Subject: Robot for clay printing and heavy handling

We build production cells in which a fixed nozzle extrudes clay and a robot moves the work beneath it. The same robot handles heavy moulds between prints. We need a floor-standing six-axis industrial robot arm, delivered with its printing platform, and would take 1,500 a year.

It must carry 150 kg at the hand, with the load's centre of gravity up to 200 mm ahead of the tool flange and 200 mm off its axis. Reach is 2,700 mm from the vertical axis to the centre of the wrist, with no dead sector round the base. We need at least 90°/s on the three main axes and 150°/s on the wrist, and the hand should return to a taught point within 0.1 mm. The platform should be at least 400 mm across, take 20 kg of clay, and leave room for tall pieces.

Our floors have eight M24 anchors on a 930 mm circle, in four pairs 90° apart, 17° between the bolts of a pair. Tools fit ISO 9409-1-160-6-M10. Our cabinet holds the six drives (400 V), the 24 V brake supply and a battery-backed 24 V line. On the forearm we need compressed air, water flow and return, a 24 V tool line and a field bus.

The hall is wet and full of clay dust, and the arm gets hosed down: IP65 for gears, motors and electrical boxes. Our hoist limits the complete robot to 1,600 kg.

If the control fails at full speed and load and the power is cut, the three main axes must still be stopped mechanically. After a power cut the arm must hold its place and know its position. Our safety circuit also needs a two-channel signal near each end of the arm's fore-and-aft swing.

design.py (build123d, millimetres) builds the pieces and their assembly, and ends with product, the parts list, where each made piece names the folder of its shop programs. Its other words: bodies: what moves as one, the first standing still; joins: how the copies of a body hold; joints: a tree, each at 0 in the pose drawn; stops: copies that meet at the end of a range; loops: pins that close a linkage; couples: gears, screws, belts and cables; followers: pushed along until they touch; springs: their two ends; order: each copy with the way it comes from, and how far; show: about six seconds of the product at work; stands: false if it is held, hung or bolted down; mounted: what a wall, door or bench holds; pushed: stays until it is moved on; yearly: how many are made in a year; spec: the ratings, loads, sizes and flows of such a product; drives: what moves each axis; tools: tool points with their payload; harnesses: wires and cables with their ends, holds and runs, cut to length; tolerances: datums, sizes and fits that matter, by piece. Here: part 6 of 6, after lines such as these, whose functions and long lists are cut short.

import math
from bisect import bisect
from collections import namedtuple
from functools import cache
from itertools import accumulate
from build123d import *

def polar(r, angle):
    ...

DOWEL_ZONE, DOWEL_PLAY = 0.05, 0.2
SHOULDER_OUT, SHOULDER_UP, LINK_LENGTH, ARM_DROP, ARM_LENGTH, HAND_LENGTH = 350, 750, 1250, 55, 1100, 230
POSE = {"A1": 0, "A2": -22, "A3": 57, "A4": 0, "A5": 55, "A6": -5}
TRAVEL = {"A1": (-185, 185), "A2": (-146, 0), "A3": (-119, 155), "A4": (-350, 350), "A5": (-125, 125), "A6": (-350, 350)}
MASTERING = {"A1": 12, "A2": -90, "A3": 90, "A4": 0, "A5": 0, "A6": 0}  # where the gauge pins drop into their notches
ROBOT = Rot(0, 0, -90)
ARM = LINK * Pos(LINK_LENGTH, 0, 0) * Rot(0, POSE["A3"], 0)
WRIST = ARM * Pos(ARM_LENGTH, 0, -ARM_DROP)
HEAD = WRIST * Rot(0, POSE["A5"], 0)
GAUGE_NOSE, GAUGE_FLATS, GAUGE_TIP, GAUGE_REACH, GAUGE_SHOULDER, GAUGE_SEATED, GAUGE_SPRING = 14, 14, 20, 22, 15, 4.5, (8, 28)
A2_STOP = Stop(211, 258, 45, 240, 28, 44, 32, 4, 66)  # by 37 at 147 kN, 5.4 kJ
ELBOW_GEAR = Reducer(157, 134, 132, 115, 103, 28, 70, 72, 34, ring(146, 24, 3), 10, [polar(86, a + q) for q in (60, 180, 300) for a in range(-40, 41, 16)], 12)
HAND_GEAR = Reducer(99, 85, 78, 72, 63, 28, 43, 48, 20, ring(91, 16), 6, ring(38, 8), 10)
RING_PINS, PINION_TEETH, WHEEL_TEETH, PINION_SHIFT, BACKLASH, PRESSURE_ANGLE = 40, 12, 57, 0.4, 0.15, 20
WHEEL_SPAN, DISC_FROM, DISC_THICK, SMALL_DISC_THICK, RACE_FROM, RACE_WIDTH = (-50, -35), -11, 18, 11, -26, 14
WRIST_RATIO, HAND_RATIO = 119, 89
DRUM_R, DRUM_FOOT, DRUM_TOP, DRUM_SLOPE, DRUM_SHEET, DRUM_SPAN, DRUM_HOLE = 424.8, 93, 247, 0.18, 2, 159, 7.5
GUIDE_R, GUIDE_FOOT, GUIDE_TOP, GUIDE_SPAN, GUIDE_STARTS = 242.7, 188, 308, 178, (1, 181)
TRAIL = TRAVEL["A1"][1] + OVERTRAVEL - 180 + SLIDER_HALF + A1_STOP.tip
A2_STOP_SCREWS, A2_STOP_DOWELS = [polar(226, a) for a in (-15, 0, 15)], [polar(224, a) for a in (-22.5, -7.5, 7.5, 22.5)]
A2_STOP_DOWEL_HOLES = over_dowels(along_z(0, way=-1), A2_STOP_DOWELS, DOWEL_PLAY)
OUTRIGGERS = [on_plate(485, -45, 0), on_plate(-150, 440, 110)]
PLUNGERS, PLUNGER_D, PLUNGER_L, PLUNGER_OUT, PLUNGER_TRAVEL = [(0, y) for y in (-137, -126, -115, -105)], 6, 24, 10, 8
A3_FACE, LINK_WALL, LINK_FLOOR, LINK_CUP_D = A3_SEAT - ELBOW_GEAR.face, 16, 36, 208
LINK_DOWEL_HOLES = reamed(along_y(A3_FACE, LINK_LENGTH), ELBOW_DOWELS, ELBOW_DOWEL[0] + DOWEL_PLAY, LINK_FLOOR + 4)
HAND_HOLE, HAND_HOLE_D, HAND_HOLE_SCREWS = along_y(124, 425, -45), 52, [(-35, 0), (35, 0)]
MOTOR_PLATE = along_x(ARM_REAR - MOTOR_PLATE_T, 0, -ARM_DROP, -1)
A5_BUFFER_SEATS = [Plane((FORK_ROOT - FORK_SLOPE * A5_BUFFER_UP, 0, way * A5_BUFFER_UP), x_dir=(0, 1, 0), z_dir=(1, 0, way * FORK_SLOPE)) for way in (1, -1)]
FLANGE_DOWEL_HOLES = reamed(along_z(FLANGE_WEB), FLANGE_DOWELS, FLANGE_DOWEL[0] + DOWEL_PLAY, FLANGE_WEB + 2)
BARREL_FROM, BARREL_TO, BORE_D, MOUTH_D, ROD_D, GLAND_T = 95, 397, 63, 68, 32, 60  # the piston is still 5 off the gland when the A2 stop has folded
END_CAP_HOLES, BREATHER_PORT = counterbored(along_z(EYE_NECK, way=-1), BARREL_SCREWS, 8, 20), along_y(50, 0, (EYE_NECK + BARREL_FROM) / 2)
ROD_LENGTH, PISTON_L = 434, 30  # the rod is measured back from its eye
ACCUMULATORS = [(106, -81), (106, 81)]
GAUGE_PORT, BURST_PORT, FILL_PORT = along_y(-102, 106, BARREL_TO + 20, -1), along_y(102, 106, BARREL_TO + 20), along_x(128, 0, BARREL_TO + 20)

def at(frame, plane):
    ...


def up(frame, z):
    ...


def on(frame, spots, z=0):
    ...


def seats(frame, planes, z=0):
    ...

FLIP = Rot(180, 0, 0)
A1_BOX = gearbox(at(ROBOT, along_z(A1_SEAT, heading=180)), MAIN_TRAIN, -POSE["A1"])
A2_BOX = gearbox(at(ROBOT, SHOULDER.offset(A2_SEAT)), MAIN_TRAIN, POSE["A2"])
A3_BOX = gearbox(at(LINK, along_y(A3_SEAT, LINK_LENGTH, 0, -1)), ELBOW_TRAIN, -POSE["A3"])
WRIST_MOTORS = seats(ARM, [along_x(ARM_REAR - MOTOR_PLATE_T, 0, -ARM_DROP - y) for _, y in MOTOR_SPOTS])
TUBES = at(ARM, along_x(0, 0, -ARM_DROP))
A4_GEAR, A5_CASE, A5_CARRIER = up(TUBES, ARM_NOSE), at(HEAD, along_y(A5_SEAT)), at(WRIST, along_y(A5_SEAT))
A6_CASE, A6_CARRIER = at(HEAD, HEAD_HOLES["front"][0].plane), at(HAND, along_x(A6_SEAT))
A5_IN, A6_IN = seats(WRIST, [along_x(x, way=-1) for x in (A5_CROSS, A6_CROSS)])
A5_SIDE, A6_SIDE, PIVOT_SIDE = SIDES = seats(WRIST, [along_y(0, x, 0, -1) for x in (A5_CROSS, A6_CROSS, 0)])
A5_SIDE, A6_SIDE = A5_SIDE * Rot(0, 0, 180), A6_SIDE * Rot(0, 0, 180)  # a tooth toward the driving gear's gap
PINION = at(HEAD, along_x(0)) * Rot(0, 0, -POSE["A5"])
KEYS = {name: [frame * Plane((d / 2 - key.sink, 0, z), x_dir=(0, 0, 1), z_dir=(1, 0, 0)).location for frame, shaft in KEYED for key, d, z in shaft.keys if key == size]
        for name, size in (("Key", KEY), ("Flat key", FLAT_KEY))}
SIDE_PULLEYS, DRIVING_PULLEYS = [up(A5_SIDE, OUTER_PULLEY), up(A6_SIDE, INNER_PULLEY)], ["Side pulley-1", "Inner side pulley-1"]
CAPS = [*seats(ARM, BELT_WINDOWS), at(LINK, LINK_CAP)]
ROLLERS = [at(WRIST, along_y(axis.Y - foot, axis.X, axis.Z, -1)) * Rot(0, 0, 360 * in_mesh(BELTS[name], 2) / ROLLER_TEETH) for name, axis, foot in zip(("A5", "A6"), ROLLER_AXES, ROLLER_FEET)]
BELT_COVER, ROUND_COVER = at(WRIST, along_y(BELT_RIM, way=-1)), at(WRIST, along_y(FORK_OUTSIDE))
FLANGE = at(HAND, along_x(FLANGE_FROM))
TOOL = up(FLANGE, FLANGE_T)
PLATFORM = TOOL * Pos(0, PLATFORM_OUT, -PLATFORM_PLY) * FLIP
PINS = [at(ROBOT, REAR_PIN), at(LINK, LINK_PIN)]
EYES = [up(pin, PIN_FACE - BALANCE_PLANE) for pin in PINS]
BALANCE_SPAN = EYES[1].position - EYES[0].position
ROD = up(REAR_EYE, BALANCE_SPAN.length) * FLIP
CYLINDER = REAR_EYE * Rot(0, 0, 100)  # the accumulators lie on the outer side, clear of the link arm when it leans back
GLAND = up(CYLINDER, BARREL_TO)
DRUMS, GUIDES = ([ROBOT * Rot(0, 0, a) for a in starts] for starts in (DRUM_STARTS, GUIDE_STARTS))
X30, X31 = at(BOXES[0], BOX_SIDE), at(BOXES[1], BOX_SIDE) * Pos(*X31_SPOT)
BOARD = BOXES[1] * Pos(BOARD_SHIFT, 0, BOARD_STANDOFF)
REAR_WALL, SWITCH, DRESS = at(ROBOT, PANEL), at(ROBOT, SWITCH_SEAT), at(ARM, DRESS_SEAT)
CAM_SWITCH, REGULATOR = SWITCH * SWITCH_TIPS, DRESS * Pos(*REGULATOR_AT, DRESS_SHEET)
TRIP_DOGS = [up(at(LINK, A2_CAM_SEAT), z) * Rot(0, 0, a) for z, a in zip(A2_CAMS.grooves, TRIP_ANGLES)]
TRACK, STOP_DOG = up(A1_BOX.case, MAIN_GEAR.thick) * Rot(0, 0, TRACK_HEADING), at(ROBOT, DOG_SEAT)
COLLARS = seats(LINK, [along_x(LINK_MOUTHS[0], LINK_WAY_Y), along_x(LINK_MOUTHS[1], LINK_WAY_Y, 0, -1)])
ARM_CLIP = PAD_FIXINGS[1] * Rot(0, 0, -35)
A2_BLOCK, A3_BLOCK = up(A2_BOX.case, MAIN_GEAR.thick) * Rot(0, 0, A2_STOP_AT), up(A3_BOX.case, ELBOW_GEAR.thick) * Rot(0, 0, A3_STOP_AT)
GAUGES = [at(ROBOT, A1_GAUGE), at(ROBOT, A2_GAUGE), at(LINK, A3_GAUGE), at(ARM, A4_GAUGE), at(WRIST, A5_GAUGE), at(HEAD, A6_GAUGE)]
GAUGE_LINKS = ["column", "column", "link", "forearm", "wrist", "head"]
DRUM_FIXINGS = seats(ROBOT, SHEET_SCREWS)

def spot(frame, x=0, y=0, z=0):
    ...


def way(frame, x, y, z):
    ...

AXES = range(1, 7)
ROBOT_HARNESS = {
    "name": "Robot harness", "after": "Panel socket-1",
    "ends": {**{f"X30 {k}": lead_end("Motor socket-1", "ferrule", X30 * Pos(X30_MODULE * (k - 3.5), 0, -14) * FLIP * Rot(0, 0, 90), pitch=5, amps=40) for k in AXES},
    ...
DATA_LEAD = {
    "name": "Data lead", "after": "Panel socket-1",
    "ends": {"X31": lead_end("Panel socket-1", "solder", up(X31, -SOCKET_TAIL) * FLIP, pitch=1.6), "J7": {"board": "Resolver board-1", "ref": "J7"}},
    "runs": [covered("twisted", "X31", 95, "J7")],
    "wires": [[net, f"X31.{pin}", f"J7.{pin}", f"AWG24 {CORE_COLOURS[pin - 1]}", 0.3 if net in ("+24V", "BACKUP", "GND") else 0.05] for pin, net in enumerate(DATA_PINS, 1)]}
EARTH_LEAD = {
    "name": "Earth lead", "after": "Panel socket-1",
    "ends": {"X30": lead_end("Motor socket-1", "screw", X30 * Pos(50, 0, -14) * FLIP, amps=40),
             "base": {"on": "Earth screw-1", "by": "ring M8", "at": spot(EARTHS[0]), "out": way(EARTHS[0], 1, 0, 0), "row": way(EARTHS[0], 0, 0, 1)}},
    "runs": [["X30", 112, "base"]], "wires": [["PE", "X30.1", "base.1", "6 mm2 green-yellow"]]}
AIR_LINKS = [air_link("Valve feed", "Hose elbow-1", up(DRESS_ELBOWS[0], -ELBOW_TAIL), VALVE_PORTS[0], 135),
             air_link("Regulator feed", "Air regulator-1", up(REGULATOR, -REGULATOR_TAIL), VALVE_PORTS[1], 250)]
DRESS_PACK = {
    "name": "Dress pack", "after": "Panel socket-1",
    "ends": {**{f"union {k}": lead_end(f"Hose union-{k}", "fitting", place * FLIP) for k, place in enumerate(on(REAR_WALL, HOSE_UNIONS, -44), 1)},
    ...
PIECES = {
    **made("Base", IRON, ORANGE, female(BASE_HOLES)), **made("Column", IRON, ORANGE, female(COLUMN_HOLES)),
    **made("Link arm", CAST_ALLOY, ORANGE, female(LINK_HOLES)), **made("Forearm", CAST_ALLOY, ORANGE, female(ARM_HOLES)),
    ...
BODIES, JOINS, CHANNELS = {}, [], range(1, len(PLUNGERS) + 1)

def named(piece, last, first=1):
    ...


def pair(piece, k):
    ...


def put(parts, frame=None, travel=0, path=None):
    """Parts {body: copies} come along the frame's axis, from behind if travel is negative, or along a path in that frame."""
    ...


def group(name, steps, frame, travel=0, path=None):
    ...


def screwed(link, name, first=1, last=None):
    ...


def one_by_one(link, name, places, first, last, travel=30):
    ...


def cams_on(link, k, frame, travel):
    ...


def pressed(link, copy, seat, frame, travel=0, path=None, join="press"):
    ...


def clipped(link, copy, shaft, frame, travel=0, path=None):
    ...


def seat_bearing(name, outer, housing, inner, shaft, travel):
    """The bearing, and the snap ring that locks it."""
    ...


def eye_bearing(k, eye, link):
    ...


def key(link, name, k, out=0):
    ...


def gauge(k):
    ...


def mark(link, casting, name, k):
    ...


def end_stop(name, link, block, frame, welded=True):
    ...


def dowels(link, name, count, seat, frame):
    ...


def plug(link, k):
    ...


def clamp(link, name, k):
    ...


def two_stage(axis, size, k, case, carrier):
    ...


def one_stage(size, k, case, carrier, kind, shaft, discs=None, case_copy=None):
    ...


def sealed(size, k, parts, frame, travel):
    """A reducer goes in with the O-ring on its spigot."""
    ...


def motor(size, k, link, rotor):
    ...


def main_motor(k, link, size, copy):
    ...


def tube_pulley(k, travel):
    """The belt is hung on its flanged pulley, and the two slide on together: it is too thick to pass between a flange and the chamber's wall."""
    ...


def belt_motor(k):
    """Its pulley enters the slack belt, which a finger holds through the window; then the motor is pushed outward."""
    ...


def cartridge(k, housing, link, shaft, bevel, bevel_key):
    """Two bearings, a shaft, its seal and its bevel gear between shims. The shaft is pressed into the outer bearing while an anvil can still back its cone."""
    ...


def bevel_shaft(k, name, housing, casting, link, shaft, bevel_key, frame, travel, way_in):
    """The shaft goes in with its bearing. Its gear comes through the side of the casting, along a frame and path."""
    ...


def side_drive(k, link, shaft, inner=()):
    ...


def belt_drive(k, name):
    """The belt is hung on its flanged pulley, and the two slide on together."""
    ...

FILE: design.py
BASE_STEPS = [
    put({"base": "Base-1"}), put({"base": named("Floor anchor", 8)}, ROBOT, 120), plug("base", 1), mark("base", "Base-1", "Short mark", 1),
    *clamp("base", "Harness clamp", 1), *clamp("base", "Bundle clamp", 1),
    put({"base": [*named("Hose union", 3), *named("Bulkhead coupling", 2), *named("Standoff", 4)]}, REAR_WALL, 70),
    put({"base": "Resolver board-1"}, BOARD, 60), screwed("base", "Board screw"),
    put({"base": named("Earth washer", 2)}, REAR_WALL, 20), screwed("base", "Earth screw"), put({"base": ["Motor gland-1", "Data gland-1"]}, REAR_WALL, 30),
    *sealed("Main", 1, two_stage("A1", "Main", 1, "base", "column"), ROBOT, 120), screwed("base", "Main case screw", 1, 15), plug("column", 6),
    put({"base": "Stop track-1"}, TRACK, 80), screwed("base", "Track screw"), put({"trailing stop": "Stop slider-1"}, TRACK, 60),
    *(put({"base": f"Cable guide-{k}"}, place, path=[(*polar(8, GUIDE_SPAN / 2), 0), (0, 0, 200)]) for k, place in enumerate(GUIDES, 1)), *one_by_one("base", "Drum screw", DRUM_FIXINGS, 7, 12)]
COLUMN_STEPS = [
    put({"column": "Column-1"}), dowels("column", "Dog dowel", 2, "Column-1", STOP_DOG), *end_stop("A1", "column", "Stop dog-1", STOP_DOG), screwed("column", "Dog screw"),
    *clamp("column", "Harness clamp", 2), *clamp("column", "Dress clamp", 1), *cams_on("column", 1, ROBOT, -120), *clamp("column", "Conduit clamp", 1),
    *one_by_one("column", "Outrigger", seats(ROBOT, OUTRIGGERS), 1, 2), screwed("column", "Bracket screw", 1, 2), screwed("column", "Bracket screw", 3, 4),
    *clamp("column", "Dress clamp", 2), *clamp("column", "Dress clamp", 3), *gauge(1), *gauge(2)]
LINK_STEPS = [
    put({"link": "Link arm-1"}), *sealed("Main", 2, two_stage("A2", "Main", 2, "link", "column"), A2_BOX.case, 120), screwed("link", "Main case screw", 16), plug("column", 7),
    *cams_on("link", 2, A2_BOX.case, 180), dowels("link", "A2 stop dowel", 4, "Main reducer case-2", A2_BLOCK),
    *end_stop("A2", "link", "A2 stop block-1", A2_BLOCK, welded=False), screwed("link", "A2 stop screw"), plug("link", 2),
    mark("link", "Link arm-1", "Short mark", 2), *gauge(3), pressed("link", "Blanking cap-3", "Link arm-1", CAPS[2], 20),
    *(pressed("link", f"Trip dog-{k}", "A2 cam ring-1", place, path=[(30, 0, 0)], join="clamp") for k, place in enumerate(TRIP_DOGS, 1)),
    *(pressed("link", f"Conduit collar-{k + 1}", "Link arm-1", place, path=[(0, 0, -45), (-120, 0, 0)]) for k, place in enumerate(COLLARS)),
    *clamp("link", "Dress clamp", 4), *clamp("link", "Dress clamp", 5)]
FOREARM_STEPS = [
    put({"forearm": "Forearm-1"}), pressed("forearm", "Input seal-1", "Forearm-1", A3_BOX.case, -220),
    *sealed("Elbow", 1, two_stage("A3", "Elbow", 1, "forearm", "link"), A3_BOX.case, 120), screwed("forearm", "Elbow case screw"), plug("forearm", 4),
    *cams_on("forearm", 3, A3_BOX.case, 120), *end_stop("A3", "forearm", "A3 stop block-1", A3_BLOCK), screwed("forearm", "Stop block screw"),
    pressed("forearm", "A3 stop dowel-1", "Elbow reducer case-1", A3_BLOCK, 70),
    mark("forearm", "Forearm-1", "Short mark", 3), *gauge(4), put({"forearm": "Cable clip-1"}, ARM_CLIP, 30), screwed("forearm", "Pad screw")]
HEAD_STEPS = [
    put({"head": "Swing head-1"}), mark("head", "Swing head-1", "Long mark", 2),
    *bevel_shaft(2, "Pinion", "head", "Swing head-1", "A6 pinion", "A6 pinion shaft-1", 5, PINION, 210, {"frame": HEAD, "path": [(-38, 0, 0), (0, 160, 0)]}),
    *sealed("Hand", 1, one_stage("Hand", 1, "head", "flange", "Hand", "A6 pinion"), PINION, 100), screwed("head", "Hand case screw"), plug("head", 5),
    *sealed("Wrist", 2, one_stage("Wrist", 2, "head", "wrist", "Wrist", "A5 pivot", ("A5 disc 1", "A5 disc 2"), "Swing reducer case-1"), A5_CASE, 90), screwed("head", "Wrist case screw", 21, 40),
    *seat_bearing("Trunnion", "head", "Swing head-1", "wrist", "Side cartridge-3", 90), pressed("head", "Trunnion seal-1", "Swing head-1", PIVOT_SIDE, 90)]
INPUT_STEPS = [*cartridge(1, "Input cartridge-1", "A5 shaft", "A5 sleeve-1", "Input bevel-1", 1),
               *(pressed("A5 shaft", copy, "A5 sleeve-1", A5_IN, 30) for copy in ("Stub needle bearing-1", "Stub seal-1"))]
WRIST_STEPS = [
    put({"wrist": "Wrist body-1"}), *one_by_one("wrist", "A5 buffer", seats(WRIST, A5_BUFFER_SEATS), 1, 2), plug("wrist", 3), mark("wrist", "Wrist body-1", "Long mark", 1),
    *bevel_shaft(1, "Stub", "wrist", "Wrist body-1", "A6 shaft", "A6 stub shaft-1", 3, A6_IN, 320, {"frame": WRIST, "path": [(33, 0, 0), (0, -180, 0)]}),
    *group("wrist input", INPUT_STEPS, A5_IN, 270), screwed("wrist", "Cartridge screw", 1, 4),
    *sealed("Wrist", 1, one_stage("Wrist", 1, "forearm", "wrist", "Hollow", "A4 shaft"), TUBES, -220), screwed("wrist", "Hollow carrier screw"),
    *side_drive(1, "A5 cross", "A5 cross shaft-1"), *side_drive(2, "A6 cross", "A6 cross shaft-1"),
    # The bush and the third cartridge centre the head from both sides before its screws are drawn tight.
    *group("swing head", HEAD_STEPS, TUBES, 300), put({"wrist": "Centring bush-1"}, ROUND_COVER, 60),
    put({"A5 pivot": "A5 pivot shaft-1"}, PIVOT_SIDE, 230), put({"A5 pivot": "Thrust bearing-1"}, PIVOT_SIDE, 150),
    *side_drive(3, "A6 sleeve", "A6 sleeve-1", [pressed("A6 sleeve", copy, "A6 sleeve-1", PIVOT_SIDE, travel)
                                                for copy, travel in (("Sleeve needle bearing-1", -30), ("Sleeve needle bearing-2", 30), ("Pivot seal-1", 30))]),
    put({"wrist": "Fork ring-1"}, ROUND_COVER, 40), screwed("wrist", "Fork screw"), put({"wrist": "A5 cover-1"}, ROUND_COVER, 60), screwed("wrist", "A5 cover screw"),
    pressed("A6 sleeve", "Sleeve pulley-1", "A6 sleeve-1", PIVOT_SIDE, 70), clipped("A6 sleeve", "Large circlip-5", "A6 sleeve-1", PIVOT_SIDE, 45), *belt_drive(2, "A6"),
    clipped("A5 pivot", "Small circlip-1", "A5 pivot shaft-1", PIVOT_SIDE, 40), key("A5 pivot", "Key", 4), put({"A5 pivot": "Pivot pulley-1"}, PIVOT_SIDE, 40),
    clipped("A5 pivot", "Small circlip-2", "A5 pivot shaft-1", PIVOT_SIDE, 20), *belt_drive(1, "A5"), put({"wrist": "Belt cover-1"}, BELT_COVER, 60), screwed("wrist", "Belt cover screw"),
    dowels("flange", "Flange dowel", 4, "Hand carrier-1", FLANGE), put({"flange": "Tool flange-1"}, FLANGE, 40), screwed("flange", "Flange screw"), *gauge(5), *gauge(6),
    # The tubes are slipped on their splines one by one, in the open, and go into the forearm with the wrist.
    *(put({f"A{k} shaft": f"A{k} tube-1"}, TUBES, -900) for k in (6, 5, 4))]
REAR_STEPS = [
    *seat_bearing("A4 tube", "forearm", "Forearm-1", "A4 shaft", "A4 tube-1", 90), *tube_pulley(1, -70),
    clipped("A4 shaft", "Tube circlip-1", "A4 tube-1", TUBES, -50), *tube_pulley(2, -50),
    dowels("forearm", "Plate dowel", 2, "Forearm-1", at(ARM, MOTOR_PLATE)),
    *group("motor plate", [put({"forearm": "Motor plate-1"}), *seat_bearing("A5 tube", "forearm", "Motor plate-1", "A5 shaft", "A5 tube-1", 30)], TUBES, -50),
    screwed("forearm", "Motor plate screw"), *belt_motor(1), *belt_motor(2), put(motor("Wrist", 3, "forearm", "A6 shaft"), TUBES, -120), screwed("forearm", "Wrist motor screw", 9, 12),
    put({"forearm": "Hand hole cover-1"}, at(ARM, HAND_HOLE), 30), put({"forearm": named("Hand hole screw", 2)}, at(ARM, HAND_HOLE), 30)]

BALANCE_STEPS = [
    put({"cylinder": "Gland block-1"}), pressed("cylinder", "Rod seal-1", "Gland block-1", CYLINDER, 30), pressed("cylinder", "Rod bush-1", "Gland block-1", CYLINDER, -70),
    pressed("cylinder", "Rod wiper-1", "Gland block-1", CYLINDER, 20),
    *group("barrel", [put({"cylinder": "Barrel-1"}), put({"cylinder": "Gland O-ring-1"}, CYLINDER, 20)], CYLINDER, -30), screwed("cylinder", "Gland screw"),
    *group("piston", [put({"rod": "Piston rod-1"}), put({"rod": "Rod O-ring-1"}, ROD, 40), put({"rod": "Piston-1"}, ROD, 40), put({"rod": "Piston seal-1"}, ROD, 30)], CYLINDER, -600),
    put({"cylinder": "End cap-1"}, CYLINDER, -30), screwed("cylinder", "End cap screw"), put({"cylinder": "Eye-1"}, CYLINDER, -40), put({"rod": "Eye-2"}, ROD, -40),
    *eye_bearing(1, "cylinder", "column"), *eye_bearing(2, "rod", "link"),
    put({"cylinder": "Breather-1"}, at(CYLINDER, BREATHER_PORT), 20), put({"cylinder": "Bursting plug-1"}, at(CYLINDER, BURST_PORT), 30),
    put({"cylinder": named("Accumulator", 2)}, CYLINDER, -40), put({"cylinder": "Pressure gauge-1"}, at(CYLINDER, GAUGE_PORT), 30), put({"cylinder": "Charging valve-1"}, at(CYLINDER, FILL_PORT), 30)]
DRESS_STEPS = [
    put({"column": "Switch bracket-1"}, SWITCH, 60), screwed("column", "Bracket screw", 5, 6),
    put({"column": "Cam switch-1", **{f"plunger {k}": f"Switch plunger-{k}" for k in CHANNELS}}, CAM_SWITCH, 120), screwed("column", "Switch screw"),
    put({"forearm": "Elbow bracket-1"}, ARM, 60), screwed("forearm", "Bracket screw", 7, 8), *clamp("forearm", "Conduit clamp", 2), *clamp("forearm", "Dress clamp", 6),
    *group("dress plate", [put({"forearm": "Dress plate-1"}), put({"forearm": "Valve box-1"}, DRESS, -30), screwed("forearm", "Bracket screw", 12, 13),
                           put({"forearm": [*named("Hose elbow", 3), "Tool socket-1"]}, DRESS, 40), put({"forearm": "Air regulator-1"}, DRESS, 40)], DRESS, path=[(250, 0, 0)]),
    screwed("forearm", "Bracket screw", 9, 11),
    put({"base": ["Motor box-1", "Data box-1"]}, REAR_WALL, 60), screwed("base", "Box screw"),
    put({"base": "Motor socket-1"}, X30, 40), screwed("base", "Socket screw"), put({"base": "Panel socket-1"}, X31, 50)]
CLOSING_STEPS = [
    put({"base": named("Box lid", 2)}, REAR_WALL, 40), screwed("base", "Lid screw"),
    *(put({"base": copy}, place, path=[(*polar(600, DRUM_SPAN / 2), 0)]) for copy, place in zip(("Drum half-1", "Mirrored drum half-1"), DRUMS)),
    *one_by_one("base", "Drum screw", DRUM_FIXINGS, 1, 6),
    put({"flange": "Offset board-1"}, TOOL, 40), put({"flange": named("Tool washer", 6)}, TOOL, 20), screwed("flange", "Tool screw"),
    *group("long screw", [put({"flange": "Long tool screw-1"}), put({"flange": "Tool nut-1"}, TOOL, -50)], TOOL, 40), put({"flange": "Platform-1"}, PLATFORM, 40),
    put({"flange": named("Platform screw", 4)}, PLATFORM, 60), put({"flange": named("Platform washer", 4)}, TOOL, 30), put({"flange": named("Platform nut", 4)}, TOOL, 30)]
ORDER = [
    *BASE_STEPS, *group("column", COLUMN_STEPS, ROBOT, 200), screwed("column", "Main carrier screw", 1, 18), *main_motor(1, "column", "Main", 1),
    *group("link arm", LINK_STEPS, A2_BOX.case, -600), screwed("column", "Main carrier screw", 19, 36), *main_motor(2, "column", "Main", 2),
    *group("forearm", FOREARM_STEPS, A3_BOX.case, -200), put({"link": named("Elbow dowel", 3)}, A3_BOX.case, 120),
    put({"link": "Elbow ring-1"}, A3_BOX.case, 90), screwed("link", "Elbow carrier screw"), *main_motor(3, "forearm", "Elbow", 1),
    *group("wrist", WRIST_STEPS, TUBES, 960),
    *(put({"forearm": named("Wrist case screw", 5 * k + 5, 5 * k + 1)}, A4_GEAR, path=[(0, 0, 36), (*polar(250, 90 * k + 28), 0)]) for k in range(4)), *REAR_STEPS,
    put({"column": "Pin spacer-1"}, PINS[0], 200), *group("counterbalance", BALANCE_STEPS, PINS[0], 400),
    put({"column": "Balance pin-1", "link": "Balance pin-2"}, PINS[0], 200), screwed("column", "Pin screw", 1, 1), screwed("link", "Pin screw", 2, 2),
    *DRESS_STEPS, *CLOSING_STEPS]


# ================================================================ joints and drive trains
def hinge(link, parent, frame, name=None):
    return {"name": name or link, "type": "hinge", "on": parent, "moves": link, "at": spot(frame), "axis": way(frame, 0, 0, 1)}


def axis(name, link, parent, frame):
    return hinge(link, parent, frame, name) | {"range": [end - POSE[name] for end in TRAVEL[name]]}


def couple(follower, driver, ratio, between, **how):
    return {"follows": follower, "drive": driver, "between": between, **({"ratio": ratio} if ratio else {}), **how}


# Axis, its reducer, the links that hold carrier and motor, size and copy, input gear, output, and the turn of the case against the carrier for one degree of the axis.
TWO_STAGE = [("A1", A1_BOX, "column", "column", "Main", 1, "Main input gear-1", "Main carrier-1", -1),
             ("A2", A2_BOX, "column", "column", "Main", 2, "Main input gear-2", "Main reducer case-2", 1),
             ("A3", A3_BOX, "link", "forearm", "Elbow", 1, "Elbow input gear-1", "Elbow reducer case-1", -1)]
# A1, A2, A3 and A5 meet buffers a little past their ranges; A4 and A6 end in the controller alone.
JOINTS = [axis("A1", "column", "base", A1_BOX.carrier), axis("A2", "link", "column", A2_BOX.carrier), axis("A3", "forearm", "link", A3_BOX.carrier * FLIP),
          axis("A4", "wrist", "forearm", A4_GEAR), axis("A5", "head", "wrist", A5_CARRIER), axis("A6", "flange", "head", A6_CARRIER)]
COUPLES = []
for name, box, link, motor_link, size, k, pinion, output, sense in TWO_STAGE:
    cranks, out = named(f"{size} crankshaft", 3 * k, 3 * k - 2), box.cranks[0].position - box.carrier.position
    JOINTS += [hinge(f"{name} crank {i + 1}", link, place) for i, place in enumerate(box.cranks)]
    JOINTS += [hinge(f"{name} disc {i + 1}", f"{name} crank 1", Pos(out) * up(place, DISC_THICK / 2)) for i, place in enumerate(box.discs)]
    JOINTS += [hinge(f"{name} rotor", motor_link, box.pinion)]
    COUPLES += [couple(f"{name} crank {i + 1}", name, sense * RING_PINS, [crank, output], unit=True) for i, crank in enumerate(cranks)]
    COUPLES += [couple(f"{name} disc {i + 1}", f"{name} crank 1", -1, [wheel, cranks[0]], unit=True) for i, wheel in enumerate(pair(f"{size} cycloid disc", k))]
    COUPLES += [couple(f"{name} rotor", f"{name} crank 1", -WHEEL_TEETH / PINION_TEETH - (motor_link != link) / RING_PINS, [pinion, cranks[0]])]
JOINTS += [hinge("A4 shaft", "forearm", A4_GEAR), hinge("A4 rotor", "forearm", WRIST_MOTORS[0]),
           hinge("A5 pivot", "wrist", PIVOT_SIDE), hinge("A5 disc 1", "A5 pivot", A5_CARRIER), hinge("A5 disc 2", "A5 pivot", A5_CARRIER),
           hinge("A5 cross", "wrist", A5_SIDE), hinge("A5 shaft", "wrist", A5_IN * FLIP), hinge("A5 rotor", "forearm", WRIST_MOTORS[1]),
           hinge("A6 pinion", "head", PINION), hinge("A6 sleeve", "head", PIVOT_SIDE), hinge("A6 cross", "wrist", A6_SIDE), hinge("A6 shaft", "wrist", A6_IN * FLIP)]
COUPLES += [couple("A4 shaft", "A4", -WRIST_RATIO, ["Hollow eccentric-1", "Hollow carrier-1"], unit=True),
            couple("A4 rotor", "A4 shaft", None, ["Motor pulley-1", "A4 pulley-1"], belt="Arm belt-1"),
            *(couple(f"A5 disc {i}", "A5", -WRIST_RATIO - 1, [f"Wrist cycloid disc-{i + 2}", "Swing reducer case-1"], unit=True) for i in (1, 2)),
            couple("A5 pivot", "A5 disc 1", 1, ["Wrist eccentric-1", "Wrist cycloid disc-3"], unit=True),
            couple("A5 cross", "A5 pivot", None, ["Side pulley-1", "Pivot pulley-1"], belt="A5 belt-1"),
            couple("A5 shaft", "A5 cross", 1, ["Input bevel-1", "Sleeve bevel-1"]),
            couple("A5 rotor", "A5 shaft", None, ["Motor pulley-2", "A5 pulley-1"], belt="Arm belt-2"),
            couple("A6 pinion", "A6", -HAND_RATIO, ["Hand eccentric-1", "Hand carrier-1"], unit=True),
            couple("A6 sleeve", "A6 pinion", -1, ["Sleeve bevel-3", "Shaft bevel-2"]),
            couple("A6 cross", "A6 sleeve", None, ["Inner side pulley-1", "Sleeve pulley-1"], belt="A6 belt-1"),
            couple("A6 shaft", "A6 cross", 1, ["Shaft bevel-1", "Sleeve bevel-2"]),
            *(couple(f"{name} roller", f"{name} cross", None, [f"Tension roller-{k}", DRIVING_PULLEYS[k - 1]], belt=f"{name} belt-1") for k, name in ((1, "A5"), (2, "A6")))]
PISTON_AT = BALANCE_SPAN.length - ROD_LENGTH
STROKE = [BARREL_FROM + 5 - PISTON_AT, BARREL_TO - 5 - PISTON_L - PISTON_AT]
JOINTS += [hinge("cylinder", "column", EYES[0]), hinge("rod", "cylinder", GLAND) | {"type": "slide", "range": STROKE}]
JOINTS += [hinge("trailing stop", "base", TRACK) | {"range": [-TRAIL, TRAIL], "lifts_off": True}, hinge("A5 roller", "wrist", ROLLERS[0]), hinge("A6 roller", "wrist", ROLLERS[1])]
JOINTS += [hinge(f"plunger {k}", "column", place) | {"type": "slide", "range": [0, PLUNGER_TRAVEL]} for k, place in zip(CHANNELS, on(CAM_SWITCH, PLUNGERS))]
JOINTS += [hinge(f"gauge pin {k}", link, frame * FLIP) | {"type": "slide", "range": [0, GAUGE_SEATED], "after": {name: MASTERING[name] - POSE[name]}}
           for k, name, link, frame in zip(AXES, POSE, GAUGE_LINKS, GAUGES)]


def drive(name, size, k, rated, peak, speed, **more):
    return {"joint": name, "by": [f"{size} motor stator-{k}", f"{size} motor rotor-{k}"], "rated": rated, "peak": peak, "speed": speed, "brake": True, **more}


def level(a1, a2, a3, a6, seconds):
    return {"move": {"A1": a1, "A2": a2, "A3": a3, "A4": 0, "A5": -a2 - a3, "A6": a6}, "seconds": seconds}


def placed_holes(row, seat, register):
    """Dowel holes are held to their places from the face that seats and the bore that centres."""
    return {"datums": [list(seat), list(register)], "features": [{"at": list(row.plane.from_local_coords((x, y, -5))), "size": "H7", "position": DOWEL_ZONE} for x, y in row.spots]}


product = {
    "name": "Six-axis industrial robot, 150 kg, 2700 mm, with clay-printing platform",
    "yearly": 1500,
    "pieces": PIECES,
    "bodies": BODIES,
    "joins": JOINS,
    "joints": JOINTS,
    "couples": COUPLES,
    "followers": [{"joint": "trailing stop", "between": ["Stop slider-1", *named("A1 buffer", 2)], "pushed": True},
                  *({"joint": f"plunger {k}", "between": [f"Switch plunger-{k}", f"Trip dog-{k}"], "toward": -1} for k in CHANNELS)],
    "stops": [{"joint": "trailing stop", "at": end, "between": ["Stop slider-1", "Stop track-1"]} for end in (TRAIL, -TRAIL)],
    "springs": [{"copy": f"Gauge spring-{k}", "from": [link, spot(frame, z=GAUGE_SPRING[0])], "to": [f"gauge pin {k}", spot(frame, z=GAUGE_SPRING[1])]}
                for k, link, frame in zip(AXES, GAUGE_LINKS, GAUGES)],
    # The counterbalance has 90 bar of nitrogen and 105 bar of oil with the link arm upright. Level, it pulls 31 kN at 132 bar and carries 5650 of A2's 8700 N m.
    "loops": [{"between": ["rod", "link"], "at": spot(EYES[1]), "axis": way(EYES[1], 0, 0, 1)}],
    # Rated: the motor's standstill torque x ratio x 0.85 (0.75 through the wrist), on A6 its reducer's rating. Peak: under three times that, which motors and reducers bear for seconds.
    # The A6 motor turns with A5 as well as with A4
    "drives": [drive("A1", "Main", 1, 4350, 11000, 110), drive("A2", "Main", 2, 4350, 12000, 110), drive("A3", "Main", 3, 4350, 11000, 100),
               drive("A4", "Wrist", 1, 1070, 2700, 170), drive("A5", "Wrist", 2, 1070, 2700, 170, **{"with": "A4"}), drive("A6", "Wrist", 3, 750, 1600, 238, **{"with": "A4"})],
    # The payload is the flange's; the plywood platform is made for some 20 kg of clay.
    "tools": [{"on": "Tool flange-1", "at": spot(TOOL), "payload_kg": 150}],
    "harnesses": [ROBOT_HARNESS, DATA_LEAD, EARTH_LEAD, DRESS_PACK, *AIR_LINKS],
    "order": ORDER,
    "tolerances": {"A2 stop block": placed_holes(A2_STOP_DOWEL_HOLES, (A2_STOP.outer - 8, 0, 0), (*A2_STOP_DOWELS[0], 5)),
                   "Link arm": placed_holes(LINK_DOWEL_HOLES, (LINK_LENGTH, A3_FACE, ELBOW_GEAR.hub), (LINK_LENGTH, A3_FACE - 3, 0)),
                   "Tool flange": placed_holes(FLANGE_DOWEL_HOLES, (HAND_GEAR.hub - 8, 0, 0), (0, 0, -1.5)), "together": [["Forearm", "Motor plate"]]},
    "show": [*(level(a1, a2, a3, a6, 0.4) for a1, a2, a3, a6 in ((3, -2, 7, 3), (0, -5, 14, 0), (-3, -2, 7, -3), (0, 0, 0, 0))), level(70, -75, 50, 60, 1.8),
             {"move": {"A4": 75, "A5": -10, "A6": 130}, "seconds": 1.1}, level(0, 0, 0, 0, 2)],
    "stands": False,
    "mounted": [*named("Floor anchor", 8), "Base-1"],
    "spec": {"grams": 1245000 + 30000,  # the robot, and its dress pack and platform
             "volts": 400, "mates": [["Tool flange-1", "PCD 160"]], "loads": [{"on": "Tool flange-1", "newtons": 1500, "way": [0, 0, -1]}, {"in": "Barrel-1", "bar": 250}],
             "flows": [{"of": "oil", "bar": 145, "in": spot(GLAND, 24, 0, -8), "out": spot(GLAND, x, y, -40), "bore": 5} for x, y in ACCUMULATORS]},
}
